Background
Steel fabricators move welded frames and machine bases between crane bays, where no single crane reaches both sides. We build works equipment and will offer them a battery-powered rail transfer cart: a flat deck on flanged wheels, driven by one person walking beside it. Trucks cross the track, so nothing may trail behind the cart.

Goals
- Carry 20 t, centred on the deck and either spread over it or standing on full-width bearers.
- Travel at 20 m/min or more fully loaded, and stop within 0.5 m in an emergency.
- Run loaded for 3 hours between charges, and recharge overnight from a 230 V, 16 A socket.
- Offer a clear, flat deck of at least 1.9 x 4.0 m, no more than 750 mm above the rail.
- Allow an emergency stop from the operator's hand and from either long side.
- Let a dead cart be towed away without anyone reaching underneath.
- Let the battery and any wheel be changed with the bay's crane and hand tools.

Constraints
- Level track of 1435 mm gauge; flange grooves in the floor are 45 mm wide and 30 mm deep.
- Everything but the wheels stays 40 mm above the rail.
- At most 2.5 m wide over everything and 5 m long, to pass the columns and park clear of the aisle.
- Own mass below 5 t, the limit of the smallest bay crane.
- 48 V supply and 2.2 kW rated drive power, as the customers' service stores already support.
- Indoor use among grinding dust. Battery ventilation to EN 62485-3.
- 60 carts a year, at a works cost of no more than 30,000 euros each.

# The design

**What 20 t asks of four wheels**

I allow 4.2 t for the cart. With the load centred, each wheel carries 24,200 kg x 9.81 / 4 = 59 kN. Rolling resistance of 1.5% on 237 kN asks for a pull of 3.6 kN. Spread over 4.5 x 2.2 m, the payload presses on the deck with 20 kPa. The hardest case for the frame is the whole payload on one bearer at mid-length.

**Wheels inside the girders**

Two box girders run over the rails, and each wheel reaches up between their webs. The alternative is a single rolled beam beside each wheel. An outer bearing box reaches 152 mm from the wheel's middle, so that beam would be twisted by at least 59 kN x 0.152 m = 9 kN·m. With two webs, there is a bearing close to each.

The wheels are 400 mm across, which puts the axles 200 mm above the rail. The reducer needs 150 mm below its output shaft, so 50 mm stays clear. Wheels of 315 mm would leave 7.5 mm.

A through axle at the near end would pass straight through the battery's space. Each wheel therefore gets a short axle of its own.

**Girders, deck and covers**

A girder has two 10 mm webs, 524 mm high, and 16 mm flanges. The single bearer gives 98 kN x 3.4 m / 4 = 83 kN·m, and the cart's own weight at most 9 more. On a section modulus of 2,560 cm³ that is 36 MPa. Over the wheel the webs are only 252 mm deep. There the moment is 59 kN x 0.172 m = 10 kN·m on 345 cm³, or 29 MPa. S235, which yields at 235 MPa, is ample for static load, and stiffness comes with the depth.

Cross members and end beams are one hollow section, 180 x 100 x 6. Channels of the same depth edge the deck. The deck is 10 mm plate, and two covers of 878 x 1243 mm lie flush in it, over battery and drive. Four M24 sockets in the girders take hoist rings for lifting and towing.

**Wheel sets that bolt to two faces**

Each wheel sits between two angle-shaped bearing boxes. The wheel load presses a box up against a machined pad, and travel forces go into a second pad at right angles. A key along the track takes the side thrust, so the M20 bolts mainly clamp, and are pulled only by forces that lead away from a pad. Taper roller bearings 30214 take both load and thrust; I estimate over 100,000 hours without side thrust, which has yet to be reckoned in. Shims under the caps set their play.

The wheels are bought crane wheels with hardened treads. The axles are C45, turned and then ground where wheel, bearings and seals sit.

The end plates guard the wheels only down to 335 mm above the rail, which would let a foot under. So each wheel has a guard of 10 mm plate on its side toward the cart's end, down to 50 mm above the rail. It stands 30 mm off the flange, clear of the wheel set's way out. A push of 1 kN on its lower edge gives 1 kN x 0.322 m = 322 N·m on 2.5 cm³, or 129 MPa. The guards are bolted on, because welded ones would stand in the cutter's way to the pads.

**One motor for two wheels**

A motor at each driven wheel would remove the cross shafts, but doubles motor, brake, reducer and controller. The cost aim decides for one drive.

The motor gives 2.2 x 9550 / 1500 = 14 N·m. To keep 20 m/min, the ratio may be at most 94; to pull 3.6 kN, it must be at least 55. I take 83:

- Axle torque: 14 x 83 x 0.93 = 1,080 N·m, a pull of 5.4 kN and 1.5 times the need.
- Speed: 1500 / 83 = 18 rpm, or 22.7 m/min.

A worm reducer is simpler, but at about 60% efficiency it would pull only 3.5 kN. Two spur stages of 9 to 1 each would need an output wheel of some 260 mm radius on a shaft 200 mm above the rail. So there are three stages: 24/86, 17/87 and 19/86 teeth. The last carries 1,080 / 0.129 = 8.4 kN on 56 mm of module 3 tooth. That is about 150 MPa at the root and 300 at twice the torque, which suits case-hardened 16MnCr5, good for some 430. The flanks see about 850 and 1,200 MPa, of some 1,500.

The reducer stands on three feet, so its bracket cannot twist the case. Floating shafts with gear couplings run to the wheels and take 2.5 mm of offset between reducer and axle. If one wheel carries the whole peak of 2,160 N·m, the 60 mm shaft seats, taken as 53 mm for their keyseats, see 74 MPa in shear. A coupling key then sees up to 346 MPa on its 52 x 4 mm flank, near C45's yield, so the press fit's share must be worked out before release.

**Stopping, and moving a dead cart**

A spring-applied brake of 23 N·m sits on the motor. Through the gears it holds back 23 x 83 / 0.2 = 9.5 kN, which slows the loaded cart at 0.39 m/s². From 0.38 m/s that takes 0.18 m, plus the brake's response.

For towing, a T-handle lies flush in the right skirt and lifts the brake through a cable. It has no lock, so the brake sets once the handle is let go.

**Battery under the near end**

Loaded travel takes 3.56 kN x 0.378 m/s = 1.35 kW at the wheels, and, with the motor at 83% efficiency and the controls added, about 38 A from the battery. Three hours at 80% discharge ask for 143 Ah, so I take 24 gel cells of 165 Ah. On the deck they would cost loading length; in a cradle between the idle wheels they cost none. The tray lifts out through the hatch with 25 mm between it and each ledge, and guides keep its rim from catching.

Charging gas leaves through the near cover's side seams. These are 6 mm wide over two rows of 29 holes and leave 75 cm² open, where the standard asks for 61. A load left on overnight can cover the seams and trap hydrogen, so 18 more holes of 22 mm run straight through the end beam and end plate, 13 mm under the cover. They leave 68 cm² open, and no load on the deck can block them.

**Cables and controls**

Power and signal leads from the near end run in two steel conduits under the cross members to a gasketed cabinet below the far end beam. The operator carries a radio remote with a stop. Four more stop buttons sit recessed in the skirts, one near each corner; with a single one on the left, the near left corner would be 4.3 m from it. The near left button is wired in series with the far right one, at the same terminal, and so opens the same two channels. The stops open a two-channel safety relay, which feeds both contactor and brake.

**What 60 a year allows**

Most of the frame is laser-cut plate and sawn stock, which need no tooling. Pads are milled after welding, because the heat would pull finished faces out of line.

The castings repay a pattern. There are 480 bearing boxes a year, sand-cast in steel and symmetrical about their diagonal, so one pattern serves every position. The reducer's two iron half shells are cast as well, with 1.5° of draft and 3 mm of machining stock. Motor, brake, couplings, bearings and switchgear are bought.

**Building it and getting back in**

The girders are welded first, then joined, decked, machined and painted. Wheel sets and reducer are built at the bench and bolted on from below, and the floating shafts come last. The wheel guards follow their wheel sets. Gaps of 6 mm in the couplings let a floating shaft or wheel set drop out without moving the reducer. Cabinet, charger and battery follow, and then the covers.

**Check against the brief**

- Payload 20 t: static strength met for centred loads on the stated supports; fatigue of welds and axles is still to be calculated before release. No foot of a load may stand on a deck panel between its supports.
- Speed: met, 22.7 m/min at rated motor speed.
- Emergency stop in 0.5 m: 0.18 m calculated, which leaves 0.8 s for radio, relay and brake; to be tested. The empty cart will skid, for 0.15 m at a friction of 0.1.
- Three hours' travel: about 3.5 calculated with new cells, which must be replaced below 87% of their capacity; to be tested.
- Overnight charge: 132 Ah at 30 A takes 4.4 hours, at about 8 A from the socket; the charger's maker must give the time for topping up.
- Deck: met, 2.2 x 4.5 m and 650 mm above the rail.
- Width and length: met, 2,238 mm over the stop buttons and 4,500 mm.
- Clearance: met, 50 mm under back pads, wheel guards and reducer.
- Track and grooves: met; the flanges reach 20 of 30 mm down and, with play, 38 of 45 mm across.
- Own mass: about 4.2 t, within 5 t; to be weighed.
- 48 V and 2.2 kW: met, with nothing trailing.
- Stops: met in the hand and on both sides, with a button near each corner.
- Towing: met on a clear deck, though someone must hold the handle. A load can cover the sockets, so each end needs a towing eye.
- Battery and wheel changes: met by layout, if a spare wheel set is kept, since the wheel is pressed on its axle; to be tried on the first cart.
- Dust: seals, gasket and glands are provided; to be tested. The IP44 mains inlet must become dust-tight, and the brake needs a dust ring.
- Ventilation: opening area met, 75 cm² at the seams and, when a load covers these, 68 cm² through the near end.
- Cost: not costed, so the 30,000 euros stay open until parts and hours are priced. The single drive, stock sections and shared box pattern serve it.

One more weak spot is open: the spur teeth stay as hobbed and will be louder than ground helical ones. The buyer has yet to say how loud is too loud.

design.py (build123d, millimetres) builds the pieces and their assembly, and ends with product, the parts list, where each made piece names the folder of its shop programs. Its other words: bodies: what moves as one, the first standing still; joins: how the copies of a body hold; joints: a tree, each at 0 in the pose drawn; holds_by: the pair that keeps a setting, or hand, or load; couples: gears, screws, belts and cables; rolls: how it runs on the floor; springs: their two ends; cables: drawn only; order: each copy with the way it comes from, and how far; show: about six seconds of the product at work; along: threaded on before the wire is fixed; carries: the load of its use; yearly: how many are made in a year; spec: the ratings, loads, sizes and flows of such a product; drives: what moves each axis; tools: tool points with their payload; tolerances: datums, sizes and fits that matter, by piece. Part 1 of 4:

FILE: design.py
"""Battery rail transfer cart, 20 t: a welded deck on two box girders, four flanged wheels in angle
bearing boxes, a three-stage reducer that is bolted to the frame and drives the far wheels by floating shafts, and a battery cradle under the near end.
X is across the track and Y along it. Z = 0 is under the wheels' flanges, which run in grooves beside the rails."""
import functools
import math

from build123d import *


# Deck and outline; heights count from the rail head
RAIL_Z = 20
DECK_L, DECK_W, DECK_H, DECK_T = 4500, 2200, RAIL_Z + 650, 10
BEAM_H, BEAM_W, BEAM_WALL, BEAM_R = 180, 100, 6, 12  # hollow section of end beams and cross members
SKIRT_FLANGE, SKIRT_WALL = 70, 9  # rolled channel 180 x 70 x 9, back outward; drawn with even walls
TONGUE_TOE, TONGUE_ROOT, TONGUE_SNIPE = 10, 14.5, 12  # the gussets clear the channel's tapered flanges and its root fillets
TYPE_PLATE, TYPE_PLATE_AT, TYPE_PLATE_EDGE = (300, 120, 1), (1180, RAIL_Z + 545), 10  # y, z on the left skirt
END_T = 12
LOBE_DEPTH = 315  # the end plate's lobes guard the wheels
LOBE_X = (505, 610, 925, 1045)
SEAM_X, SEAM_Y, SEAM_GAP = 445, 1005, 2  # the covers lie inside SEAM_X and beyond SEAM_Y
SIDE_SEAM = 6  # the near cover's side seams vent the battery bay: 75 cm2, where EN 62485-3 asks 61 for these cells
VENT_D, VENT_PITCH, VENTS = 22, 30, 29  # holes in the ledge under each of those seams
END_VENTS, END_VENT_DEEP = 18, 24  # that many more run through the end beam and end plate, that deep under the cover: 68 cm2 that no load can block; both ends are drilled alike
CROSS_PITCH, STRINGER_X, STRINGER_H = 2 * SEAM_Y / 3, 200, 120
LEDGE_X, LEDGE_W, LEDGE_H, LEDGE_T = 420, 75, 125, 10  # angle 125 x 75 x 10 under each cover seam, 25 clear of the battery's way
COVER_LUG = 60  # a square plate in each corner of a hatch takes one of the cover's screws
COVER_EYE_X, COVER_EYE_Y = 250, 1630  # M10 for the eyebolts that lift a cover
COVER_RIB_L, COVER_RIB_H, COVER_RIB_PITCH = 826, 80, 300
PLATE_T = 10  # webs, diaphragms, gussets and ribs
EDGE_BREAK = 0.5  # chamfer on the plates' cut edges that a hand meets

# Track and wheels
GAUGE, FLANGE_PLAY = 1435, 13  # standard-gauge rail
WHEELBASE = 3400
WHEEL_D, WHEEL_W = 400, 130
FLANGE_T, FLANGE_H, FLANGE_ROOT = 25, RAIL_Z, 5
RIM_R, HUB_R, WHEEL_WEB, WHEEL_SLOPE = 168, 72, 32, 6
WHEEL_BORE, WHEEL_FIT = 85, 0.08  # H7/s6

# Girders
WEB_IN = 85  # from the wheel's middle to each web
GIRDER_LOW, GIRDER_FLANGE_T, GIRDER_FLANGE_W = RAIL_Z + 84, 16, 250
DIAPHRAGM_END, DIAPHRAGM_HOLE = 1450, 80
WHEEL_ROOM = 20  # between a flange's tip and the diaphragm over it, or the seat of the wheel's guard
GUARD_LOW, GUARD_LAP, GUARD_BOLT = RAIL_Z + 50, 80, 50  # the guard's lower edge, its lap on the seat, and its M10 bolts from the wheel's middle and over the webs' edges
GUSSET_END = 1550
KNEE_Y, KNEE_TOE = 1200, 25
LIFT_THREAD, LIFT_DEPTH, LIFT_NECK, LIFT_COLLAR, LIFT_COLLAR_H = 24, 36, 60, 80, 40  # sockets over the knees for M24 swivel hoist rings, to lift or tow by
LIFT_HOLE = 61  # in the top flange
WELD_PLAY = 0.2  # round a turned piece that is welded into a drilled hole
PAD_IN, PAD_W, PAD_T, PAD_L = 75, 110, 22, 300
PAD_FACE = 140  # from the axle to where a pad's machined face ends; the corner between two pads stays as rolled, under the box's bevel
SPOT_D, SPOT_DEEP = 44, 1.5  # a spot face under each bolt's washer, 13 from the web and clear of its 8 mm fillet
PAD_RIB_L, PAD_RIB_TOE = 140, 15

# Angle bearing boxes
SEAT = 150  # from the axle to the top pad and to the back pad
BOX_IN, BOX_W, BOX_R = 72, 80, 87
BOX_TOE, BOX_FOOT, BOX_WEB, BOX_RIB = 100, 30, 20, 20
BOX_BOLT, BOX_WASHER = 65, (21, 40, 8)  # M20 on each side of the axle, on a DIN 7349 washer
BOX_DRAINS = ((92, 92), (98, -68), (-68, 98))
BOX_LIP, BOX_LIP_D, BOX_STEP = 6, 84, 18
PAD_KEY_L = 80
CAP_D, CAP_T, CAP_PCD, CAP_RECESS = 170, 12, 148, 108
SHIM_T, SHIM_BORE = 1, 126
OPEN_CAP_RECESS, OPEN_CAP_SEAL, OPEN_CAP_HOLE = 10, 5, 74
DRAFT, STOCK, FOOT_STOCK, CORE_PRINT = 1.5, 3, 5, 30  # draft and machining stock of the castings

# Bearings and seals (bore, outside, width)
WHEEL_BEARING = (70, 125, 26.25)  # 30214
OUTPUT_BEARING, THIRD_BEARING, SECOND_BEARING = (70, 125, 24), (40, 80, 18), (30, 62, 16)  # 6214 in the oil; 6208-2RS and 6206-2RS above it, greased for life
BOX_SEAL, SHAFT_SEAL = (80, 100, 10), (70, 90, 10)  # DIN 3760
BEARING_FIT, SLIP_FIT = 0.015, 0.04  # m5 journals, f7 spigots
GEAR_FIT, HUB_FIT = 0.04, 0.065  # r6 seats on the two pinion shafts, s6 seats on the output shaft and the axles
END_FLOAT, SEAT_LEDGE, SEAT_RELIEF = 0.2, 5, 1.5  # behind each ball bearing; its seat's floor touches the outer ring only
AXLE_FIT, CAP_PLAY = 0.03, 0.2  # n6 journals under the wheel loads, d9 spigots of the caps
KEYS = {20: (6, 6, 3.5, 2.8), 24: (8, 7, 4, 3.3), 32: (10, 8, 5, 3.3), 45: (14, 9, 5.5, 3.8),
        60: (18, 11, 7, 4.4), 75: (20, 12, 7.5, 4.9), 85: (22, 14, 9, 5.4)}  # DIN 6885 by shaft: width, height, depth in shaft and hub
PAD_KEY = 75  # the pads take the key of this shaft size
PITCH = {3: 0.5, 5: 0.8, 6: 1, 8: 1.25, 10: 1.5, 12: 1.75, 16: 2, 20: 2.5, 24: 3}
CLEAR = {3: 3.2, 5: 5.5, 6: 6.6, 8: 9, 10: 11, 12: 13.5, 16: 17.5, 20: 22, 24: 26}

# Axles and couplings
AXLE_COLLAR, COLLAR_L, AXLE_SHOULDER, AXLE_END = 98, 5, 100, 126
CENTRE_HOLE = 8
COUPLING_X = (210, 430)  # a gear coupling at each end of a floating shaft: at half a degree the pair takes 2.5 of offset between reducer and wheel
COUPLING_L, COUPLING_BORE, COUPLING_GAP, FLOATING_D = 90, 60, 6, 70  # the rigid halves sit on the floating shaft, the toothed hubs on reducer and axle
COUPLING_D, COUPLING_T, COUPLING_HUB, COUPLING_PCD, COUPLING_BOLTS, COUPLING_HOLE = 178, 19, 110, 150, 6, 12.1
SLEEVE_D, SLEEVE_L, SLEEVE_LIP, FLEX_HUB = 120, 62, 8, 84
FLEX_TEETH, FLEX_ROOT, FLEX_TIP, FLEX_SPAN = 40, 94, 105, (24, 42)
FLEX_PLAY = (0.5, 0.2, 0.04)  # at the roots, on each flank so that the teeth can tilt, and at the tips, which centre the sleeve

# Reducer: module, pinion's teeth and wheel's teeth of each stage
STAGE_1, STAGE_2, STAGE_3 = (2, 24, 86), (2.5, 17, 87), (3, 19, 86)
BACKLASH = 0.06  # x module, off each gear; the flanks stay as hobbed, where a gear maker would grind them
FOLD = (20, -50, 25)  # directions from shaft to shaft, output first
CASE_TILT = 20
PINION_1, WHEEL_1 = (30, 60), (33, 57)  # where the teeth lie along the shafts
PINION_2, WHEEL_2 = (-55, -11), (-52, -14)
PINION_3, WHEEL_3 = (-6, 56), (-3, 53)
WHEEL_1_HUB = 22
BORE_1, BORE_2, BORE_3 = 32, 45, 75
HUB_1, HUB_2, HUB_3, PINION_HUB, HUB_ROOT = 48, 63, 102, 40, 1.2
SHOULDER_2, SHOULDER_3, OUTPUT_COLLAR = 36, 48, 85
CASE_IN, CASE_WALL, CASE_RIM, CASE_LUG_T = 62, 10, 2, 16
CASE_R = (148, 128, 107, 112)  # outside, round the output, third, second and motor shaft
BOSS_R, BOSS_TOP, OUTPUT_BOSS_TOP = (78, 53, 43), 90, 100
LUG_R, LUG_OUT, CASE_BOLTS, CASE_DOWELS = 14, 11, 9, (1, 4)
FIRST_LUG = 0.6  # bolt pitches from the case's lowest place, so that it keeps 50 over the rail
DOWEL_D, DOWEL_L, DOWEL_HOLES = 8, 24, (7.98, 8.02)  # tight in the cover, free in the case
DIAMOND_D, DIAMOND_LAND, DIAMOND_RELIEF = 7.98, 1.6, 30  # the far dowel's f7 head bears on two lands only, so the distance between the two may stray
DOWEL_POSITION = 0.06  # each half has its dowel holes reamed in one set-up with its bearing seats
CASE_FEET, CASE_FOOT_OUT, CASE_FOOT_R = (2.9, 5.9, 7.1), 48, 28  # three feet, so that the bracket can't twist the case; in bolt pitches
CASE_FOOT_BOSS, CASE_FOOT_TOP = 22, 20  # radius and faced height of a foot's boss
OIL_HOLES, OIL_BOSS_R, OIL_BOSS_TOP = ((-39, -108), (-104, 48), (250, 85)), 13, 78  # drain, level, filler; all three wheels dip 15 or more
OIL_RING_T = 1
BEARER, BEARER_CLIP_Y = 80, 1400  # square hollow section under the far cover, from cross member to end beam
BRACKET_T, BRACKET_EDGE, BRACKET_LAP = 16, 35, 60  # the plate on its side that the reducer's feet are bolted to
BRACKET_ROOM, BRACKET_WAY = 22, 10  # round the case and its screws, and beside it on its way up
BRACKET_RIB = (68, 120)
FOOT_WASHER = (17, 30, 3)

# Motor with the B5 flange and the shaft end of IEC frame 90, and its brake
MOTOR_FLANGE, MOTOR_FLANGE_T, MOTOR_SPIGOT, MOTOR_PCD = 200, 12, 130, 165
MOTOR_D, MOTOR_L, MOTOR_SHAFT, MOTOR_SHAFT_L = 146, 320, 24, 50
MOTOR_GLAND_Y, MOTOR_GLAND_Z = 102, (170, 205, 240)
MOTOR_SHOULDER, MOTOR_THREAD, PINION_WASHER = 30, 19, (32, 6)  # the shaft end has a centre hole DIN 332 DR M8
BRAKE_D, BRAKE_L, BRAKE_PCD, BRAKE_BORE, BRAKE_HUB_L = 148, 54.9, 132, 20, 25

# The brake's hand release, for towing: it has no lock, and the brake sets as soon as the handle is let go
LEVER_PIVOT, LEVER_L, LEVER_T = 36, 176, 12
PULL_WIRE, PULL_SHEATH, WIRE_HOLE, NIPPLE_D, NIPPLE_L = 2, 6, 3, 6, 7
SHEATH_T, SHEATH_R, SHEATH_RING, SHEATH_W, SHEATH_SLOT = 6, 8, (96, 156), 70, 20  # the sheath's bracket: a ring under the brake's screws, with a forked tongue
SHEATH_STEP, SHEATH_STOP, SHEATH_EDGE = 95, 30, 16  # the tongue steps over the lever's yoke, and rises that far ahead of the brake
ADJUSTER_L, ADJUSTER_IN, ADJUSTER_HEAD, ADJUSTER_SOCKET = 30, 10, 14, 10
RELEASE_PULL, RELEASE_BARREL, RELEASE_THREAD, RELEASE_NOSE, RELEASE_BORE = 30, 80, 16, 25, 14
RELEASE_SPRING = (1.2, 13, 64)  # wire, outside, fitted length; 85 free, 19 to 47 N
RELEASE_WINDOW, RELEASE_PLATE, RELEASE_HOLE = 111, (130, 170, 6), 20.5  # the handle lies flush in a window of the right skirt, on a plate across the channel's toes

# Cradle and battery
CRADLE_W, CRADLE_LOW, CRADLE_FRONT = 950, RAIL_Z + 65, 80
CRADLE_L = 1150
POST_W, POST_D = 160, 100
SHEET_T, SHEET_R, CORNER_GAP = 3, 3, 0.2  # tray and cabinet
CELL, CELL_ROW, CELL_POST, CELL_PLAY = (65, 198, 340), 12, 60, 3  # IEC 60254-2 cells, 3 PzV 165
TRAY_FRONT, TRAY_H = 275, 255
TRAY_EAR_X, TRAY_EAR_W, TRAY_EAR_HOLE = 355, 70, 32  # four ears on the long walls
TRAY_EAR_LOW, TRAY_EAR_Z = 70, 400  # where an ear starts, and its hole
GUIDE_L, GUIDE_H, GUIDE_STRAIGHT, GUIDE_TOP, GUIDE_PLAY = 40, 60, 15, 8, 1.5  # they take the tray from 30 off its place
GUIDE_X, GUIDE_Y, FOOT_HOLE = 345, 170, 14
HATCH_GUIDE_AT, HATCH_GUIDE_PLAY = (-8.5, -1.5), 4  # under each near ledge, in vent pitches from its middle
HATCH_GUIDE_LEAD, HATCH_GUIDE_LAP, HATCH_GUIDE_TOE = 90, 40, 30  # the slope at the top, and how far they reach down past the tray's rim
FOOT_L, FOOT_W, FOOT_T, FOOT_BOLT_X, FOOT_BOLT_Y = 600, 50, 6, 240, 30
FUSE_AT, FUSE_HOLES = (120, 28), 104  # on the tray's foot
CHARGER_AT, CHARGER, CHARGER_HOLES = (-180, -1320), (420, 260, 160), (360, 290)
SOCKET_Z, SOCKET_PITCH = RAIL_Z + 260, 28  # under the cells' tops and over 500 from their valves
CLIP_Z, STOP_CLIP_Z = RAIL_Z + 558, RAIL_Z + 600  # the near left stop's lead has a clip of its own, over the lamp's
CONDUIT_D, CONDUIT_WALL, CONDUIT_X, CONDUIT_Y = 48.3, 2.9, 540, (-1150, 1600)

# Lamp and remote
LAMP_X, LAMP_BACK, LAMP_D, LAMP_BASE, LAMP_H = 457, 55, 96, 58, 145
LAMP_EARS, LAMP_WAY_X, LAMP_WAY_D = 116, 540, 20
REMOTE_AT, REMOTE = (935, 300), (156, 61, 46)

# Emergency stops in the skirts, 600 over the rail
STOP_Y, STOP_Z, STOP_CORNERS = 2050, RAIL_Z + 600, ((1, -1), (-1, 1), (1, 1), (-1, -1))  # side and end
CUP_D, CUP_DEEP, CUP_WALL = 50, 20, 3

# Control cabinet under the far end beam; X, Y as seen from behind the cart
CABINET, CABINET_Y, CABINET_Z = (600, 300, 220), 1975, RAIL_Z + 295
DOOR_RIM, DOOR_GAP, DOOR_SEAT = 30, 6, 4  # the door stands on its lugs, that far off the walls' edges
GASKET_W, GASKET_T = 10, 6
DOOR_LUG_X, DOOR_LUG_L, DOOR_LUG_H, DOOR_LUG_T, DOOR_LUG_HOLE, DOOR_LUG_THREAD = 215, 25, 30, 12, 15, 12
HANGER_T, HANGER_HOLE, HANGER_BOLTS = 8, 12, ((40, 80), (110, 80))
HANGER_GAP, HANGER_SHIM_W = 6, 40  # the cabinet lies against the right hanger, and shims fill the gap at the left one
MOUNT_L, MOUNT_Y, MOUNT_T = 580, (-140, 85), 6
MOUNT_BOLTS = [(x, y) for x in (-278, 278) for y in (-128, 72)]
GLAND_Y = 110
GLANDS = {"minus": -260, "plus": -220, "mains": -180, "stop 1": -140, "far lamp": -100, "stop 3": -60, "stop 4": -20, "motor 1": 20, "motor 2": 60,
          "thermal": 100, "brake": 140, "stop 2": 180, "interlock": 220, "near lamp": 260}
GEAR_AT = {"controller": (0, -80, 0), "contactor": (-150, -112, 0), "control fuse": (-150, -30, 90),
           "converter": (200, -45, 0), "receiver": (200, -110, 0), "safety relay": (-10, 35, 0)}  # x, y, turn
GEAR_HOLES = {"controller": (180, 90), "contactor": (64, 0), "control fuse": (56, 0), "converter": (106, 0), "receiver": (96, 0), "safety relay": (110, 0)}
EARTH_AT, AERIAL_AT = (75, 80), (-110, 120)  # y, z on the side walls
SIDE_AT = {"isolator": (-75, 150), "inlet": (-75, 62)}  # on a side wall, so that no power or mains lead goes to the door
DOOR_AT = {"gauge": (10, 60), "key": (120, 60)}
DOOR_EARTH = (-200, 60)
PANEL_HOLE = {"isolator": 64, "inlet": 46, "gauge": 52, "key": 22.3, "stop": 22.3}
BOARD, BOARD_AT, BOARD_HOLES, STANDOFF, HEADER_H = (180, 80, 1.6), (175, 38), (84, 34), 10, 9.2
TERMINALS = {"far lamp": (-70, 33), "stop 1": (-53, 33), "stop 3": (-33, 33), "thermal": (-15, 33),
             "brake": (16, 33), "stop 2": (36, 33), "interlock": (55, 33), "near lamp": (70, 33),
             "safety relay": (-57, -33), "contactor": (-27, -33), "supply": (-12, -33), "controller": (21, -33), "receiver": (57, -33)}

# Drive ratings
MOTOR_KW, MOTOR_RPM, EFFICIENCY, PAYLOAD_KG = 2.2, 1500, 0.93, 20000

# Sizes that follow
UNDER = DECK_H - DECK_T
BEAM_LOW = UNDER - BEAM_H
FRAME_Y = DECK_L / 2 - END_T
BEAM_Y = FRAME_Y - BEAM_W
SKIRT_X = DECK_W / 2 - SKIRT_FLANGE
WHEEL_X = (GAUGE - FLANGE_PLAY) / 2 - FLANGE_T + WHEEL_W / 2
AXLE_Y, AXLE_Z = WHEELBASE / 2, RAIL_Z + WHEEL_D / 2
WEB_OUT = WEB_IN + PLATE_T
WEB_LOW, WEB_TOP = GIRDER_LOW + GIRDER_FLANGE_T, UNDER - GIRDER_FLANGE_T
WHEEL_TOP = AXLE_Z + WHEEL_D / 2 + FLANGE_H + WHEEL_ROOM
NOTCH_Y, NOTCH_Z = AXLE_Y - SEAT - PAD_T, AXLE_Z + SEAT + PAD_T
GUARD_Y = AXLE_Y + WHEEL_D / 2 + FLANGE_H + WHEEL_ROOM
PAD_MID, PAD_BAR = PAD_IN + PAD_W / 2, PAD_T + STOCK
TOP_PAD_END, BACK_PAD_END = SEAT + PAD_T, SEAT - STOCK
BOX_BOLT_Z = PAD_MID - BOX_IN
BEARING_BACK = AXLE_SHOULDER + WHEEL_BEARING[2]
CAP_SEAT = BOX_W + SHIM_T
CAP_SPIGOT = BOX_IN + CAP_SEAT - BEARING_BACK
CROSS_L, CROSS_Y = 2 * (WHEEL_X - WEB_OUT), [k * CROSS_PITCH - SEAM_Y for k in range(4)]
LEDGE_FROM = SEAM_Y + BEAM_W / 2
LEDGE_L, LEDGE_MID = BEAM_Y - LEDGE_FROM, (BEAM_Y + LEDGE_FROM) / 2
COVER_W, COVER_FROM = 2 * (SEAM_X - SIDE_SEAM), SEAM_Y + SEAM_GAP
CRADLE_TOP = CRADLE_LOW + DECK_T
POST_L = UNDER - LEDGE_T - CRADLE_TOP
TRAY = (CELL_ROW * CELL[0] + 2 * SHEET_T + CELL_PLAY, 2 * CELL[1] + 2 * SHEET_T + CELL_PLAY, TRAY_H)
TRAY_Y = -DECK_L / 2 + TRAY_FRONT + TRAY[1] / 2
DOOR = (CABINET[0] + 2 * (SHEET_T + DOOR_GAP), CABINET[1] + 2 * (SHEET_T + DOOR_GAP), DOOR_RIM)
DOOR_FACE, MOUNT_FACE = CABINET[2] + DOOR_SEAT + SHEET_T, SHEET_T + MOUNT_T
CONDUIT_Z, RELEASE_Z = BEAM_LOW - CONDUIT_D / 2, BEAM_LOW + BEAM_H / 2
BEARER_X, BEARER_LOW = CASE_FOOT_TOP + BRACKET_T, BEAM_LOW + BEAM_R
LAMP_Y = DECK_L / 2 - LAMP_BACK
RATIO = math.prod(wheel / pinion for _, pinion, wheel in (STAGE_1, STAGE_2, STAGE_3))

LOW, HIGH = (Align.CENTER, Align.CENTER, Align.MIN), (Align.CENTER, Align.CENTER, Align.MAX)
UP, DOWN = (0, 0, 1), (0, 0, -1)
BOTH = (-1, 1)


def polar(radius, angle, centre=(0, 0)):
    return centre[0] + radius * math.cos(math.radians(angle)), centre[1] + radius * math.sin(math.radians(angle))


def ring_of(pcd, count, start=0, centre=(0, 0)):
    return [polar(pcd / 2, start + 360 * k / count, centre) for k in range(count)]


def shaft_centres():
    """Output, third, second and motor shaft in the reducer's own plane."""
    centres = [(0, 0)]
    for (module, pinion, wheel), way in zip((STAGE_3, STAGE_2, STAGE_1), FOLD):
        centres.append(polar(module * (pinion + wheel) / 2, way, centres[-1]))
    return centres


def shaft_phases():
    """How far each of those shafts is turned, so that its teeth stand in the gaps of the one before."""
    phases = [0]
    for (_, pinion, wheel), way in zip((STAGE_3, STAGE_2, STAGE_1), FOLD):
        phases.append((way + 180 + 180 / pinion - (phases[-1] - way) * wheel / pinion) % (360 / pinion))
    return phases


SHAFTS, PHASES = shaft_centres(), shaft_phases()
REDUCER = Plane((0, AXLE_Y, AXLE_Z), x_dir=(0, *polar(1, 180 - CASE_TILT)), z_dir=(-1, 0, 0))
MOTOR_Y = REDUCER.from_local_coords(SHAFTS[3]).Y
LEVER_SWING = math.degrees(math.asin(RELEASE_PULL / LEVER_L))
CASE_BEARINGS = (OUTPUT_BEARING, THIRD_BEARING, SECOND_BEARING)
CAP_SCREWS = ring_of(CAP_PCD, 4)
COUPLING_HOLES = ring_of(COUPLING_PCD, COUPLING_BOLTS, 30)
MOTOR_SCREWS = ring_of(MOTOR_PCD, 4, 45)
BRAKE_SCREWS = ring_of(BRAKE_PCD, 3)
COVER_SCREWS = [(s * (LEDGE_X - COVER_LUG / 2), LEDGE_MID + e * (LEDGE_L - COVER_LUG) / 2) for s in BOTH for e in BOTH]
COVER_EYES = [(s * COVER_EYE_X, COVER_EYE_Y) for s in BOTH]
FUSE_SCREWS = [(FUSE_AT[0] + s * FUSE_HOLES / 2, FUSE_AT[1]) for s in BOTH]
FOOT_BOLTS = [(s * FOOT_BOLT_X, TRAY_Y + TRAY[1] / 2 + FOOT_BOLT_Y) for s in BOTH]
CHARGER_SCREWS = [(CHARGER_AT[0] + s * CHARGER_HOLES[0] / 2, CHARGER_AT[1] + e * CHARGER_HOLES[1] / 2) for s in BOTH for e in BOTH]
BOARD_SCREWS = [(k * BOARD_HOLES[0], e * BOARD_HOLES[1]) for k in (-1, 0, 1) for e in BOTH]
STANDOFFS = [(BOARD_AT[0] + x, BOARD_AT[1] + y) for x, y in BOARD_SCREWS]


def gear_holes(name):
    return sorted({(s * GEAR_HOLES[name][0] / 2, e * GEAR_HOLES[name][1] / 2) for s in BOTH for e in BOTH})


def gear_place(name):
    x, y, turn = GEAR_AT[name]
    return Location((x, y, MOUNT_FACE), turn)


GEAR_SCREWS = [tuple((gear_place(name) * Pos(*hole)).position)[:2] for name in GEAR_AT for hole in gear_holes(name)]
TYPE_SCREWS = [(s * (TYPE_PLATE[0] / 2 - TYPE_PLATE_EDGE), e * (TYPE_PLATE[1] / 2 - TYPE_PLATE_EDGE)) for s in BOTH for e in BOTH]
FLANGE_HOLES = {name: [e * (PANEL_HOLE[name] / 2 + 9) for e in BOTH] for name in (*SIDE_AT, "gauge")}
SIDE_SCREWS = [(y + out, z) for name, (y, z) in SIDE_AT.items() for out in FLANGE_HOLES[name]]
GAUGE_SCREWS = [(DOOR_AT["gauge"][0], DOOR_AT["gauge"][1] + out) for out in FLANGE_HOLES["gauge"]]
DOOR_SCREWS = [(s * DOOR_LUG_X, e * (CABINET[1] / 2 - SHEET_T - DOOR_LUG_HOLE)) for s in BOTH for e in BOTH]


# Sketches and features that several pieces share

def outline(points, plane=Plane.XY):
    """A polygon; a third number rounds that corner."""
    with BuildSketch(plane) as sketch:
        Polygon(*[p[:2] for p in points], align=None)
        for x, y, radius in (p for p in points if len(p) == 3):
            fillet(sketch.vertices().sort_by_distance((x, y, 0))[0], radius)
    return sketch.sketch


def mirrored(half):
    """The points of a right half, and then those of the left."""
    return [*half, *[(-p[0], *p[1:]) for p in reversed(half)]]


def belt(circles, z=0):
    """The outline of a belt drawn round circles (x, y, r), which are given anticlockwise."""
    pairs = list(zip(circles, [*circles[1:], circles[0]]))
    ways = [math.degrees(math.atan2(b[1] - a[1], b[0] - a[0]) - math.acos((a[2] - b[2]) / math.dist(a[:2], b[:2]))) for a, b in pairs]
    with BuildSketch(Plane.XY.offset(z)) as sketch:
        with BuildLine():
            for k, (a, b) in enumerate(pairs):
                CenterArc(a[:2], a[2], ways[k - 1], (ways[k] - ways[k - 1]) % 360)
                Line(polar(a[2], ways[k], a), polar(b[2], ways[k], b))
        make_face()
    return sketch.sketch


def hollow_section(width, height, plane):
    with BuildSketch(plane) as sketch:
        RectangleRounded(width, height, BEAM_R)
        RectangleRounded(width - 2 * BEAM_WALL, height - 2 * BEAM_WALL, BEAM_R - BEAM_WALL, mode=Mode.SUBTRACT)
    return sketch.sketch


def angle_section(width, height, wall):
    return outline([(0, 0), (width, 0), (width, wall), (wall, wall), (wall, height), (0, height)], Plane.YZ)


def gear_outline(module, teeth, z):
    """Involute teeth of 20 degrees, the first centred on +X."""
    pitch = module * teeth / 2
    base, tip, root = pitch * math.cos(math.radians(20)), pitch + module, pitch - 1.25 * module

    def half_tooth(r):
        unrolled = [math.tan(a) - a for a in (math.radians(20), math.acos(min(base / r, 1)))]
        return math.degrees((math.pi / 2 - BACKLASH) / teeth + unrolled[0] - unrolled[1])

    start = max(base, root)
    radii = [start + (tip - start) * (k / 5) ** 1.5 for k in range(6)]
    edges = []
    for a in (360 * k / teeth for k in range(teeth)):
        for s in BOTH:
            edges.append(Edge.make_spline([Vector(*polar(r, a + s * half_tooth(r)), z) for r in radii]))
            if root < base:
                edges.append(Edge.make_line(*[(*polar(r, a + s * half_tooth(base)), z) for r in (root, base)]))
        edges.append(Edge.make_three_point_arc(*[(*polar(tip, a + s * half_tooth(tip)), z) for s in (-1, 0, 1)]))
        edges.append(Edge.make_three_point_arc(*[(*polar(root, a + 180 / teeth + s * (180 / teeth - half_tooth(start))), z) for s in (-1, 0, 1)]))
    return Face(Wire(edges))


def holes(d, depth, places):
    """Plain holes that go down from each place."""
    with Locations(*places):
        Cylinder(d / 2, depth, align=HIGH, mode=Mode.SUBTRACT)


def break_edges(plate, under=True, where=lambda x, y, z: True):
    """Chamfers a flat plate's outline on top and underneath, or those edges of it that welding leaves free."""
    faces = plate.faces().sort_by(Axis.Z)
    chamfer([edge for face in (faces[-1], faces[0])[:1 + under] for edge in face.outer_wire().edges() if where(*edge.center())], EDGE_BREAK)


def blind_threads(d, depth, places):
    """Tapped holes, drilled three pitches deeper."""
    holes(d, depth, places)
    holes(d - PITCH[d], depth + 3 * PITCH[d], places)


def at_height(points, z):
    return [(x, y, z) for x, y in points]


def slot(plane, length, width, depth):
    """A closed slot that goes down from the plane, along its X."""
    with BuildSketch(plane) as sketch:
        SlotOverall(length, width)
    extrude(sketch.sketch, amount=-depth, mode=Mode.SUBTRACT)


def key_floor(d, z):
    """The floor of a shaft's keyseat, which faces +X."""
    return Plane(origin=(d / 2 - KEYS[d][2], 0, z), x_dir=UP, z_dir=(1, 0, 0))


def keyseat(d, z, length):
    slot(key_floor(d, z).offset(KEYS[d][1]), length, *KEYS[d][:2])


def keyed_bore(d, low, high, lead=1):
    revolve(outline([(0, low), (d / 2 + lead, low), (d / 2, low + lead), (d / 2, high - lead), (d / 2 + lead, high), (0, high)], Plane.XZ), Axis.Z, mode=Mode.SUBTRACT)
    with Locations((0, 0, low)):
        Box(d / 2 + KEYS[d][3], KEYS[d][0], high - low, align=(Align.MIN, Align.CENTER, Align.MIN), mode=Mode.SUBTRACT)


def stepped(steps, lead=1):
    """(r, z) along a shaft of steps (d, from, to), with a lead-in on each end and each rise."""
    points = []
    for before, (d, low, high), after in zip([(0,), *steps], steps, [*steps[1:], (0,)]):
        points += [(d / 2 - lead, low), (d / 2, low + lead)] if d - before[0] > 3 * lead else [(d / 2, low)]
        points += [(d / 2, high - lead), (d / 2 - lead, high)] if d - after[0] > 3 * lead else [(d / 2, high)]
    return points


def shaft(steps):
    """A stepped shaft with a centre hole in each end."""
    low, high, deep = steps[0][1], steps[-1][2], CENTRE_HOLE / 2 / math.tan(math.radians(30))
    revolve(outline([(0, low + deep), (CENTRE_HOLE / 2, low), *stepped(steps), (CENTRE_HOLE / 2, high), (0, high - deep)], Plane.XZ), Axis.Z)


def turned(points, mode=Mode.ADD):
    revolve(outline(points, Plane.XZ), Axis.Z, mode=mode)


def pan(length, width, height):
    """A sheet with four walls folded up, edge to edge at the corners."""
    # The corners and their reliefs are welded shut after folding; they are drawn open
    bend = SHEET_T + SHEET_R
    for plane, span, reach in ((Plane.XZ, length, width), (Plane.YZ, width, length)):
        a, b = span / 2, span / 2 - SHEET_T
        extrude(outline([(-a, height), (-a, 0, bend), (a, 0, bend), (a, height), (b, height), (b, SHEET_T, SHEET_R), (-b, SHEET_T, SHEET_R), (-b, height)], plane),
                amount=reach / 2 - bend, both=True)
        for s in BOTH:
            extrude(outline([(s * a, bend), (s * a, height), (s * b, height), (s * b, bend)], plane), amount=reach / 2 - SHEET_T - CORNER_GAP, both=True)


def wall_plane(s, length, y, z):
    """On the outside of a pan's end wall."""
    return Plane(origin=(s * length / 2, y, z), x_dir=(0, 1, 0), z_dir=(s, 0, 0))


# The welded frame

GLAND_THREAD = 20  # M20 x 1.5
WEB_WAYS = [(-STOP_Y, STOP_Z), (STOP_Y, STOP_Z), (MOTOR_Y, RELEASE_Z)]


def make_girder_web():
    """All four are tapped alike, for the stops' leads and the brake's pull cable."""
    with BuildPart() as web:
        extrude(outline(mirrored([(NOTCH_Y, WEB_LOW), (NOTCH_Y, NOTCH_Z), (FRAME_Y, NOTCH_Z), (FRAME_Y, BEAM_LOW),
                                  (BEAM_Y, BEAM_LOW), (BEAM_Y, WEB_TOP)])), amount=PLATE_T)
        holes(GLAND_THREAD, PLATE_T, at_height(WEB_WAYS, PLATE_T))
        break_edges(web, where=lambda x, y, z: abs(y - NOTCH_Z) < EDGE_BREAK)
    return web.part


def make_top_flange():
    with BuildPart() as flange:
        Box(2 * BEAM_Y, 2 * WEB_OUT, GIRDER_FLANGE_T, align=LOW)
        holes(LIFT_HOLE, GIRDER_FLANGE_T, [(e * KNEE_Y, 0, GIRDER_FLANGE_T) for e in BOTH])
    return flange.part


LIFT_STEPS = [(LIFT_COLLAR, -LIFT_COLLAR_H, 0), (LIFT_NECK, 0, GIRDER_FLANGE_T)]


def make_lifting_socket():
    """Its collar pulls up under the top flange, and its neck ends flush with that. It is welded in solid, and is drilled and tapped through the finished deck."""
    with BuildPart() as socket:
        turned([(0, -LIFT_COLLAR_H), *stepped(LIFT_STEPS), (0, GIRDER_FLANGE_T)])
        blind_threads(LIFT_THREAD, LIFT_DEPTH, [(0, 0, GIRDER_FLANGE_T)])
    return socket.part


def make_bottom_flange():
    """It flares at each end to the width of the pads, and forks round the wheel."""
    edge, fork = PAD_IN + PAD_W, AXLE_Y - WHEEL_D / 2 - FLANGE_H
    quarter = [(fork, PAD_IN, 15), (NOTCH_Y, PAD_IN), (NOTCH_Y, edge), (NOTCH_Y - 40, edge), (NOTCH_Y - 200, GIRDER_FLANGE_W / 2)]
    with BuildPart() as flange:
        extrude(outline(mirrored([*[(p[0], -p[1], *p[2:]) for p in reversed(quarter)], *quarter])), amount=GIRDER_FLANGE_T)
        break_edges(flange)
    return flange.part


def make_diaphragm():
    with BuildPart() as plate:
        with BuildSketch():
            Rectangle(2 * WEB_IN, WEB_TOP - WEB_LOW)
            Circle(DIAPHRAGM_HOLE / 2, mode=Mode.SUBTRACT)
        extrude(amount=PLATE_T)
    return plate.part


def make_wheel_diaphragm():
    """It ties the webs over a wheel, in line with the pads' ribs, against the side thrust of the flange."""
    with BuildPart() as plate:
        Box(2 * WEB_IN, WEB_TOP - WHEEL_TOP, PLATE_T, align=LOW)
    return plate.part


GUARD_BOLTS = [(s * GUARD_BOLT, NOTCH_Z + GUARD_BOLT) for s in BOTH]


def make_guard_seat():
    """It is welded between the webs, and tapped for the wheel's guard."""
    with BuildPart() as plate:
        extrude(outline(mirrored([(WEB_IN, NOTCH_Z), (WEB_IN, NOTCH_Z + GUARD_LAP)])), amount=PLATE_T)
        holes(10, PLATE_T, at_height(GUARD_BOLTS, PLATE_T))
    return plate.part


def make_wheel_guard():
    """It keeps feet from the wheel. It is bolted on, so that the pads can be milled before."""
    edge, root = PAD_IN + PAD_W, WEB_IN - 10
    with BuildPart() as plate:
        extrude(outline(mirrored([(edge, GUARD_LOW, 20), (edge, NOTCH_Z - 3), (root, NOTCH_Z - 3, 6), (root, NOTCH_Z + GUARD_LAP)])), amount=PLATE_T)
        holes(CLEAR[10], PLATE_T, at_height(GUARD_BOLTS, PLATE_T))
        break_edges(plate)
    return plate.part


def gusset_tongue():
    """From under the skirt's toe round the inside of its channel, and along the deck to the outer web."""
    toe, back = SKIRT_X - WHEEL_X - WEB_OUT - 0.5, DECK_W / 2 - SKIRT_WALL - WHEEL_X - WEB_OUT
    lower = [(toe, 0), (toe, TONGUE_TOE), (back - TONGUE_SNIPE, TONGUE_ROOT), (back, TONGUE_ROOT + TONGUE_SNIPE)]
    return [*lower, *[(x, BEAM_H - y) for x, y in reversed(lower)], (0, BEAM_H)]


def make_deck_gusset():
    with BuildPart() as plate:
        extrude(outline([(0, 0), *gusset_tongue()]), amount=PLATE_T)
    return plate.part


def make_knee_gusset():
    """It runs on down the web, and stands on the bottom flange."""
    with BuildPart() as plate:
        extrude(outline([(0, WEB_LOW - BEAM_LOW), (KNEE_TOE, WEB_LOW - BEAM_LOW), *gusset_tongue()]), amount=PLATE_T)
        break_edges(plate, where=lambda x, y, z: x > KNEE_TOE and y < 0)
    return plate.part


def pad_bar(end):
    """Its face is milled after welding, and so stops short of the end where the other pad stands."""
    extrude(outline([(-PAD_L / 2, 0), (end, 0), (end, PAD_BAR), (PAD_FACE, PAD_BAR), (PAD_FACE, PAD_T), (-PAD_L / 2, PAD_T)], Plane.XZ), amount=PAD_W / 2, both=True)


def pad_holes():
    holes(CLEAR[20], PAD_T, [(s * BOX_BOLT, 0, PAD_T) for s in BOTH])
    holes(SPOT_D, SPOT_DEEP, [(s * BOX_BOLT, 0, SPOT_DEEP) for s in BOTH])


def make_top_pad():
    """The machined face is on top; it runs on over the back pad."""
    with BuildPart() as pad:
        pad_bar(TOP_PAD_END)
        pad_holes()
        slot(Plane.XY.offset(PAD_T), PAD_KEY_L, KEYS[PAD_KEY][0], KEYS[PAD_KEY][2])
    return pad.part


def make_back_pad():
    """It butts against the top pad's rolled face."""
    with BuildPart() as pad:
        pad_bar(BACK_PAD_END)
        pad_holes()
    return pad.part


def make_pad_rib():
    wide = PAD_IN + PAD_W - WEB_OUT
    with BuildPart() as rib:
        extrude(outline([(0, 0), (wide, 0), (wide, PAD_RIB_TOE), (PAD_RIB_TOE, PAD_RIB_L), (0, PAD_RIB_L)]), amount=PLATE_T)
    return rib.part


def make_cross_member():
    with BuildPart() as beam:
        extrude(hollow_section(BEAM_W, BEAM_H, Plane.YZ), amount=CROSS_L / 2, both=True)
    return beam.part


def make_stringer():
    """It stiffens the middle deck from one cross member to the next."""
    a = (CROSS_PITCH - BEAM_W) / 2
    with BuildPart() as bar:
        extrude(outline(mirrored([(a, 0), (a, STRINGER_H)])), amount=PLATE_T)
    return bar.part


LAMP_HOLE = (-LAMP_X, BEAM_Y + BEAM_W / 2 - LAMP_Y, -BEAM_H / 2)
LAMP_SCREWS = [(LAMP_HOLE[0] + s * LAMP_EARS / 2, *LAMP_HOLE[1:]) for s in BOTH]
LAMP_WAY = (-LAMP_WAY_X, BEAM_W / 2, 0)
END_VENT_X = [(k - (END_VENTS - 1) / 2) * VENT_PITCH for k in range(END_VENTS)]  # between the cradle's posts


def make_end_beam():
    """The lamp hangs under it; its cable goes up into the beam and out through a gland at the back."""
    with BuildPart() as beam:
        extrude(hollow_section(BEAM_W, BEAM_H, Plane.YZ), amount=SKIRT_X, both=True)
        holes(LAMP_WAY_D, BEAM_WALL, [Plane(LAMP_HOLE, z_dir=DOWN), Plane(LAMP_WAY, z_dir=(0, 1, 0))])
        holes(5, BEAM_WALL, [Plane(p, z_dir=DOWN) for p in LAMP_SCREWS])
        holes(VENT_D, BEAM_W, [Plane((x, BEAM_W / 2, BEAM_H / 2 - END_VENT_DEEP), z_dir=(0, 1, 0)) for x in END_VENT_X])
    return beam.part


def make_end_plate():
    lobe = DECK_H - LOBE_DEPTH
    with BuildPart() as plate:
        extrude(outline(mirrored([*zip(LOBE_X, (BEAM_LOW, lobe, lobe, BEAM_LOW)), (DECK_W / 2, BEAM_LOW), (DECK_W / 2, UNDER)])), amount=END_T)
        holes(VENT_D, END_T, [(x, UNDER - END_VENT_DEEP, END_T) for x in END_VENT_X])
        break_edges(plate, where=lambda x, y, z: y < BEAM_LOW or z > 0 and y < UNDER - EDGE_BREAK)
    return plate.part


SKIRTS = {s: Plane((s * DECK_W / 2, 0, BEAM_LOW + BEAM_H / 2), x_dir=(0, s, 0), z_dir=(-s, 0, 0)) for s in BOTH}
CUP_HOLES = {s: [tuple(SKIRTS[s].to_local_coords(Vector(0, e * STOP_Y, STOP_Z)))[:2] for side, e in STOP_CORNERS if side == s] for s in BOTH}
TYPE_FACE = Plane((-DECK_W / 2, *TYPE_PLATE_AT), x_dir=(0, -1, 0), z_dir=(-1, 0, 0))
TYPE_HOLES = [tuple(SKIRTS[-1].to_local_coords(TYPE_FACE.from_local_coords(p)))[:2] for p in TYPE_SCREWS]


def skirt_channel(s):
    a, b = BEAM_H / 2, BEAM_H / 2 - SKIRT_WALL
    extrude(outline(mirrored([(a, 0), (a, SKIRT_FLANGE), (b, SKIRT_FLANGE), (b, SKIRT_WALL)]), Plane.YZ), amount=FRAME_Y, both=True)
    holes(CUP_D, SKIRT_WALL, at_height(CUP_HOLES[s], SKIRT_WALL))


def make_skirt():
    with BuildPart() as skirt:
        skirt_channel(1)
        with Locations(Plane((MOTOR_Y, 0, 0), z_dir=DOWN)):
            CounterSinkHole(RELEASE_WINDOW / 2, RELEASE_WINDOW / 2 + 2, SKIRT_WALL, 90)
    return skirt.part


def make_left_skirt():
    with BuildPart() as skirt:
        skirt_channel(-1)
        holes(3, SKIRT_WALL, at_height(TYPE_HOLES, SKIRT_WALL))
    return skirt.part


def make_release_plate():
    """It closes the skirt's channel behind the window, and carries the release handle."""
    with BuildPart() as plate:
        block(*RELEASE_PLATE[:2], 0, RELEASE_PLATE[2])
        holes(RELEASE_HOLE, RELEASE_PLATE[2], [(0, 0, RELEASE_PLATE[2])])
    return plate.part


def make_type_plate():
    with BuildPart() as plate:
        block(*TYPE_PLATE[:2], 0, TYPE_PLATE[2], radius=5)
        holes(CLEAR[3], TYPE_PLATE[2], at_height(TYPE_SCREWS, TYPE_PLATE[2]))
        break_edges(plate, under=False)
    return plate.part


CUP_OUTSIDE = [((CUP_D - WELD_PLAY) / 2, z) for z in (CUP_DEEP, -CUP_WALL)]
CUP_INSIDE = [(CUP_D / 2 - CUP_WALL, CUP_DEEP), (CUP_D / 2 - CUP_WALL, 0), (PANEL_HOLE["stop"] / 2, 0), (PANEL_HOLE["stop"] / 2, -CUP_WALL)]


def make_stop_cup():
    """Its floor is the stop button's panel; only the red head stands out of the skirt."""
    with BuildPart() as cup:
        turned([*CUP_OUTSIDE, *reversed(CUP_INSIDE)])
    return cup.part


LEDGE_CLIP_HOLE = (0, 0, UNDER - CLIP_Z)
VENT_HOLES = [((k - (VENTS - 1) / 2) * VENT_PITCH, LEDGE_X + LEDGE_W - SEAM_X + SIDE_SEAM / 2) for k in range(VENTS)]


def make_cover_ledge():
    """The short leg carries the cover, and the long one is tapped for a cable clip."""
    with BuildPart() as ledge:
        extrude(angle_section(LEDGE_W, LEDGE_H, LEDGE_T), amount=LEDGE_L / 2, both=True)
        holes(5, LEDGE_T, [Plane(LEDGE_CLIP_HOLE, z_dir=(0, -1, 0))])
    return ledge.part


def make_battery_ledge():
    """The charging gas leaves through its holes, at the very top of the bay and beside the tray."""
    with BuildPart() as ledge:
        add(make_cover_ledge())
        holes(VENT_D, LEDGE_T, at_height(VENT_HOLES, LEDGE_T))
        holes(5, LEDGE_T, [Plane((0, 0, UNDER - STOP_CLIP_Z), z_dir=(0, -1, 0))])
    return ledge.part


def make_cover_lug():
    with BuildPart() as lug:
        Box(COVER_LUG, COVER_LUG, LEDGE_T, align=LOW)
        holes(10, LEDGE_T, [(0, 0, LEDGE_T)])
    return lug.part


DECK_HOLES = [(e * KNEE_Y, (DECK_W / 2 + SEAM_X) / 2 - WHEEL_X) for e in BOTH]


def make_side_deck():
    with BuildPart() as plate:
        Box(DECK_L, DECK_W / 2 - SEAM_X, DECK_T, align=LOW)
        with Locations(*at_height(DECK_HOLES, DECK_T)):  # drilled in line with the sockets after welding
            CounterSinkHole(CLEAR[LIFT_THREAD] / 2, CLEAR[LIFT_THREAD] / 2 + EDGE_BREAK, counter_sink_angle=90)
        break_edges(plate, under=False)
    return plate.part


def make_middle_deck():
    with BuildPart() as plate:
        Box(2 * SEAM_Y, 2 * SEAM_X, DECK_T, align=LOW)
        break_edges(plate, under=False, where=lambda x, y, z: abs(y) < EDGE_BREAK)
    return plate.part


SUNK_HEAD = 22.4  # ISO 10642 M10


def make_deck_cover():
    with BuildPart() as cover:
        extrude(outline(mirrored([(COVER_W / 2, COVER_FROM, 2), (COVER_W / 2, DECK_L / 2, 2)])), amount=DECK_T)
        with Locations(*at_height(COVER_SCREWS, DECK_T)):
            CounterSinkHole(CLEAR[10] / 2, SUNK_HEAD / 2, counter_sink_angle=90)
        holes(10, DECK_T, at_height(COVER_EYES, DECK_T))
        break_edges(cover, under=False)
    return cover.part


def make_cover_rib():
    with BuildPart() as rib:
        extrude(outline(mirrored([(COVER_RIB_L / 2, 0), (COVER_RIB_L / 2, COVER_RIB_H / 2), (COVER_RIB_L / 2 - 120, COVER_RIB_H)])), amount=PLATE_T)
    return rib.part


def make_cradle_post():
    with BuildPart() as post:
        extrude(hollow_section(POST_W, POST_D, Plane.XY), amount=POST_L)
    return post.part


SOCKET_HOLES = [(0, -POST_D / 2, SOCKET_Z - CRADLE_TOP + e * SOCKET_PITCH / 2) for e in BOTH]


def make_socket_post():
    with BuildPart() as post:
        add(make_cradle_post())
        holes(5, BEAM_WALL, [Plane(p, z_dir=(0, -1, 0)) for p in SOCKET_HOLES])
    return post.part


def make_tray_guide():
    with BuildPart() as guide:
        extrude(outline([(0, 0), (GUIDE_L, 0), (GUIDE_L, GUIDE_H), (GUIDE_L - GUIDE_TOP, GUIDE_H), (0, GUIDE_STRAIGHT)]), amount=PLATE_T)
    return guide.part


def make_hatch_guide():
    """It runs from the hatch's edge to below the tray's rim, so the tray is led all the way, and neither it nor a cell can hook under the ledge."""
    face, back = TRAY[0] / 2 + HATCH_GUIDE_PLAY - LEDGE_X, LEDGE_W - LEDGE_T
    low = CRADLE_TOP + TRAY_H - HATCH_GUIDE_LAP - UNDER + LEDGE_T
    with BuildPart() as guide:
        extrude(outline([(0, 0), (face, -HATCH_GUIDE_LEAD, 100), (face, low, 10), (face + HATCH_GUIDE_TOE, low), (back, LEDGE_T - LEDGE_H),
                         (back, -TONGUE_SNIPE), (back - TONGUE_SNIPE, 0)]), amount=PLATE_T)
    return guide.part


def make_cradle_floor():
    front = -DECK_L / 2 + CRADLE_FRONT
    with BuildPart() as floor:
        extrude(outline(mirrored([(CRADLE_W / 2, front, 3), (CRADLE_W / 2, front + CRADLE_L, 3)])), amount=DECK_T)
        holes(10, DECK_T, at_height(FOOT_BOLTS, DECK_T))
        holes(8, DECK_T, at_height(CHARGER_SCREWS, DECK_T))
        break_edges(floor)
    return floor.part


def make_conduit():
    with BuildPart() as pipe:
        with BuildSketch():
            Circle(CONDUIT_D / 2)
            Circle(CONDUIT_D / 2 - CONDUIT_WALL, mode=Mode.SUBTRACT)
        extrude(amount=CONDUIT_Y[1] - CONDUIT_Y[0])
    return pipe.part


*HANGER_HOLES, HANGER_EARTH = [(CABINET_Y + deep, CABINET_Z + high) for high, deep in (*HANGER_BOLTS, EARTH_AT)]


def make_cabinet_hanger():
    with BuildPart() as plate:
        extrude(outline([(CABINET_Y + 40, CABINET_Z, 10), (BEAM_Y, CABINET_Z, 10), (BEAM_Y, UNDER - 30), (BEAM_Y - 30, UNDER - 30),
                         (CABINET_Y + 40, BEAM_LOW, 10)]), amount=HANGER_T)
        holes(HANGER_HOLE, HANGER_T, at_height(HANGER_HOLES, HANGER_T))
        holes(5, HANGER_T, [(*HANGER_EARTH, HANGER_T)])
        break_edges(plate)
    return plate.part


def make_hanger_shim():
    """It is dropped over both bolts, and hangs on the upper one."""
    # A pack of leaves from 1 to 3 thick, drawn as one
    a, b, low = HANGER_SHIM_W / 2, CLEAR[8] / 2, HANGER_BOLTS[0][0] - HANGER_BOLTS[1][0] - HANGER_SHIM_W / 2
    with BuildPart() as shim:
        extrude(outline(mirrored([(b, b, 4), (b, low + 2), (b + 2, low), (a, low), (a, a, 5)])), amount=HANGER_GAP)
    return shim.part


BEARER_CLIP = (0, BEARER_CLIP_Y - LEDGE_MID, BEARER / 2)


def make_drive_bearer():
    """It takes the drive's weight and torque into the frame; the release cable is clipped on top."""
    with BuildPart() as beam:
        extrude(hollow_section(BEARER, BEARER, Plane.XZ), amount=LEDGE_L / 2, both=True)
        holes(5, BEAM_WALL, [BEARER_CLIP])
    return beam.part


def make_reducer_bracket():
    """A yoke over the reducer's cover, open downward."""
    (near, low), _, (far, high) = BRACKET_HOLES
    top, centres = BEARER_LOW + BRACKET_LAP, [side_view(centre) for centre in SHAFTS]
    with BuildPart() as plate:
        with BuildSketch():
            add(outline([(near - BRACKET_EDGE, top), (near - BRACKET_EDGE, low - BRACKET_EDGE, 30), (MOTOR_Y - CASE_R[3] - BRACKET_WAY, low - BRACKET_EDGE, 20),
                         (MOTOR_Y - CASE_R[3] - BRACKET_WAY, centres[3][1]), (AXLE_Y, high - BRACKET_EDGE), (far + BRACKET_EDGE, high - BRACKET_EDGE, 30), (far + BRACKET_EDGE, top)]))
            add(belt([(*centres[k], CASE_R[k] + BRACKET_ROOM) for k in (0, 1, 3, 2)]), mode=Mode.SUBTRACT)
        extrude(amount=BRACKET_T)
        holes(CLEAR[16], BRACKET_T, at_height(BRACKET_HOLES, BRACKET_T))
        break_edges(plate, where=lambda x, y, z: y < top - EDGE_BREAK)
    return plate.part

def make_bracket_rib():
    wide, long = BRACKET_RIB
    with BuildPart() as rib:
        extrude(outline([(0, 0), (0, -long), (PAD_RIB_TOE, -long), (wide, -PAD_RIB_TOE), (wide, 0)]), amount=PLATE_T)
    return rib.part


# Wheel sets; Z is along the axle, from the wheel's middle outward

def tread_profile():
    """(r, z) from the flange's back over the tread to the outer face."""
    r, tip, half, face = WHEEL_D / 2, WHEEL_D / 2 + FLANGE_H, WHEEL_W / 2, FLANGE_T - WHEEL_W / 2
    return [(tip - 4, -half), (tip, 4 - half), (tip, face - 7), (tip - 4, face - 3), (r, face, FLANGE_ROOT), (r, half - 3), (r - 3, half)]


def wheel_dish(s):
    """(r, z) of the hollow between rim and hub on one side."""
    return [(RIM_R, s * WHEEL_W / 2), (RIM_R - WHEEL_SLOPE, s * WHEEL_WEB / 2, 14), (HUB_R + WHEEL_SLOPE, s * WHEEL_WEB / 2, 14), (HUB_R, s * WHEEL_W / 2)]


def make_wheel():
    with BuildPart() as wheel:
        turned([*tread_profile(), *wheel_dish(1), (0, WHEEL_W / 2), (0, -WHEEL_W / 2), *reversed(wheel_dish(-1))])
        keyed_bore(WHEEL_BORE, -WHEEL_W / 2, WHEEL_W / 2)
    return wheel.part


JOURNAL, SEAL_LAND = WHEEL_BEARING[0] + AXLE_FIT, SHAFT_SEAL[0] - SLIP_FIT
COUPLING_SEAT = COUPLING_X[1] + COUPLING_GAP + COUPLING_L - WHEEL_X
IDLE_AXLE = [(JOURNAL, -AXLE_END, -AXLE_SHOULDER), (BOX_SEAL[0], -AXLE_SHOULDER, -WHEEL_W / 2 - COLLAR_L),
             (AXLE_COLLAR, -WHEEL_W / 2 - COLLAR_L, -WHEEL_W / 2), (WHEEL_BORE + WHEEL_FIT, -WHEEL_W / 2, WHEEL_W / 2),
             (BOX_SEAL[0], WHEEL_W / 2, AXLE_SHOULDER), (JOURNAL, AXLE_SHOULDER, AXLE_END)]
DRIVE_AXLE = [(COUPLING_BORE + HUB_FIT, COUPLING_SEAT - COUPLING_L, COUPLING_SEAT),
              (SEAL_LAND, COUPLING_SEAT, -AXLE_END), *IDLE_AXLE]
WHEEL_KEY = (WHEEL_BORE, 0, 90)  # shaft, middle, length
AXLE_KEY = (COUPLING_BORE, COUPLING_SEAT - COUPLING_L / 2, 70)
FLOATING_HUB = (COUPLING_X[1] - COUPLING_X[0]) / 2 - COUPLING_L
FLOATING_END = FLOATING_HUB + COUPLING_L - 1
FLOATING_SHAFT = [(COUPLING_BORE + HUB_FIT, -FLOATING_END, -FLOATING_HUB), (FLOATING_D, -FLOATING_HUB, FLOATING_HUB), (COUPLING_BORE + HUB_FIT, FLOATING_HUB, FLOATING_END)]
FLOATING_KEYS = [(COUPLING_BORE, s * (FLOATING_HUB + COUPLING_L / 2), AXLE_KEY[2]) for s in BOTH]


def make_idle_axle():
    with BuildPart() as axle:
        shaft(IDLE_AXLE)
        keyseat(*WHEEL_KEY)
    return axle.part


def make_drive_axle():
    with BuildPart() as axle:
        shaft(DRIVE_AXLE)
        keyseat(*WHEEL_KEY)
        keyseat(*AXLE_KEY)
    return axle.part


def make_floating_shaft():
    with BuildPart() as part:
        shaft(FLOATING_SHAFT)
        for key in FLOATING_KEYS:
            keyseat(*key)
    return part.part


def box_pockets():
    """The three hollows between ring, ribs and feet, at the top of the casting."""
    inner, rib, far = SEAT - BOX_FOOT + 1, BOX_RIB / 2, 2 * BOX_TOE
    with BuildSketch(Plane.XY.offset(BOX_W + STOCK)) as pockets:
        Polygon((rib, rib), (inner, rib), (inner, inner - 12), (inner - 12, inner), (rib, inner), align=None)
        Polygon((30, -far), (inner, -far), (inner, -rib), (30, -rib), align=None)
        Polygon((-far, 30), (-rib, 30), (-rib, inner), (-far, inner), align=None)
        Circle(CAP_D / 2, mode=Mode.SUBTRACT)
        fillet(pockets.vertices(), 9)
    return pockets.sketch


@functools.cache
def box_casting():
    """The bearing box as cast, with stock on its feet, its face and in its bore. It is the same about its diagonal, so it serves left and right."""
    foot, toe, top = SEAT + FOOT_STOCK - 8, 8 - BOX_TOE, BOX_W + STOCK
    corners = [(SEAT - BOX_FOOT - 4, toe, 8), (foot, toe, 8), (foot, SEAT - 28, 8)]
    with BuildPart() as hollows:
        extrude(box_pockets(), amount=top - BOX_WEB, dir=DOWN, taper=DRAFT)
        fillet(hollows.edges().group_by(Axis.Z)[0], 5)
    with BuildPart() as box:
        extrude(belt([(0, 0, BOX_R), *corners, *[(y, x, r) for x, y, r in reversed(corners)]]), amount=top, taper=DRAFT)
        add(hollows.part, mode=Mode.SUBTRACT)
        small, large = BOX_LIP_D / 2 - STOCK, WHEEL_BEARING[1] / 2 - STOCK
        turned([(0, 0), (small - 1, 0), (small, BOX_STEP + STOCK), (large - 2, BOX_STEP + STOCK, 4), (large, top), (0, top)], Mode.SUBTRACT)
    return box.part


BOX_FEET = (Plane((SEAT, 0, BOX_BOLT_Z), x_dir=(0, 1, 0), z_dir=(1, 0, 0)), Plane((0, SEAT, BOX_BOLT_Z), x_dir=(1, 0, 0), z_dir=(0, 1, 0)))


def make_bearing_box():
    bore, seal = WHEEL_BEARING[1] / 2, BOX_SEAL[1] / 2
    with BuildPart() as box:
        add(box_casting())
        for face in (*BOX_FEET, Plane.XY.offset(BOX_W)):
            split(bisect_by=face, keep=Keep.BOTTOM)
        turned([(0, 0), (BOX_LIP_D / 2, 0), (BOX_LIP_D / 2, BOX_LIP), (seal, BOX_LIP), (seal, BOX_STEP - 1), (seal + 1, BOX_STEP), (bore, BOX_STEP),
                (bore, BOX_W - 1), (bore + 1, BOX_W), (0, BOX_W)], Mode.SUBTRACT)
        for foot in BOX_FEET:
            holes(20, BOX_FOOT + 3, [foot.location * Pos(s * BOX_BOLT, 0) for s in BOTH])
            slot(foot, PAD_KEY_L + 2, KEYS[PAD_KEY][0], KEYS[PAD_KEY][3])
        blind_threads(10, 16, at_height(CAP_SCREWS, BOX_W))
        holes(9, BOX_WEB, at_height(BOX_DRAINS, BOX_WEB))
    return box.part


def cap_outside():
    """(r, z) from the spigot's end, which sets the bearing, to the outer face."""
    return stepped([(WHEEL_BEARING[1] - CAP_PLAY, -CAP_SPIGOT, 0), (CAP_D, 0, CAP_T)])


BLIND_CAP_INSIDE = [(CAP_RECESS / 2, -CAP_SPIGOT), (CAP_RECESS / 2, -CAP_SPIGOT + 6), (0, -CAP_SPIGOT + 6)]
OPEN_CAP_INSIDE = [(CAP_RECESS / 2, -CAP_SPIGOT), (CAP_RECESS / 2, OPEN_CAP_RECESS - CAP_SPIGOT), (SHAFT_SEAL[1] / 2 + 1, OPEN_CAP_RECESS - CAP_SPIGOT),
                   (SHAFT_SEAL[1] / 2, OPEN_CAP_RECESS - CAP_SPIGOT + 1), (SHAFT_SEAL[1] / 2, OPEN_CAP_SEAL), (OPEN_CAP_HOLE / 2, OPEN_CAP_SEAL), (OPEN_CAP_HOLE / 2, CAP_T)]

# Each cap's nipple (x, y, depth of its hole) feeds the far side of the rollers; spent grease leaves past the box's seal
BLIND_GREASE, OPEN_GREASE = (0, 0, CAP_T + CAP_SPIGOT), (*polar(CAP_RECESS / 2, 225), CAP_T + CAP_SPIGOT - OPEN_CAP_RECESS + 3)
GREASE_THREAD = 8


def grease_hole(x, y, depth):
    holes(10, GREASE_THREAD, [(x, y, CAP_T)])
    holes(9, depth, [(x, y, CAP_T)])
    with Locations((x, y, CAP_T - depth)):
        Cone(0, 4.5, 4.5 / math.tan(math.radians(59)), align=HIGH, mode=Mode.SUBTRACT)


def make_blind_cap():
    with BuildPart() as cap:
        turned([*cap_outside(), (0, CAP_T), *reversed(BLIND_CAP_INSIDE)])
        holes(CLEAR[10], CAP_T, at_height(CAP_SCREWS, CAP_T))
        grease_hole(*BLIND_GREASE)
    return cap.part
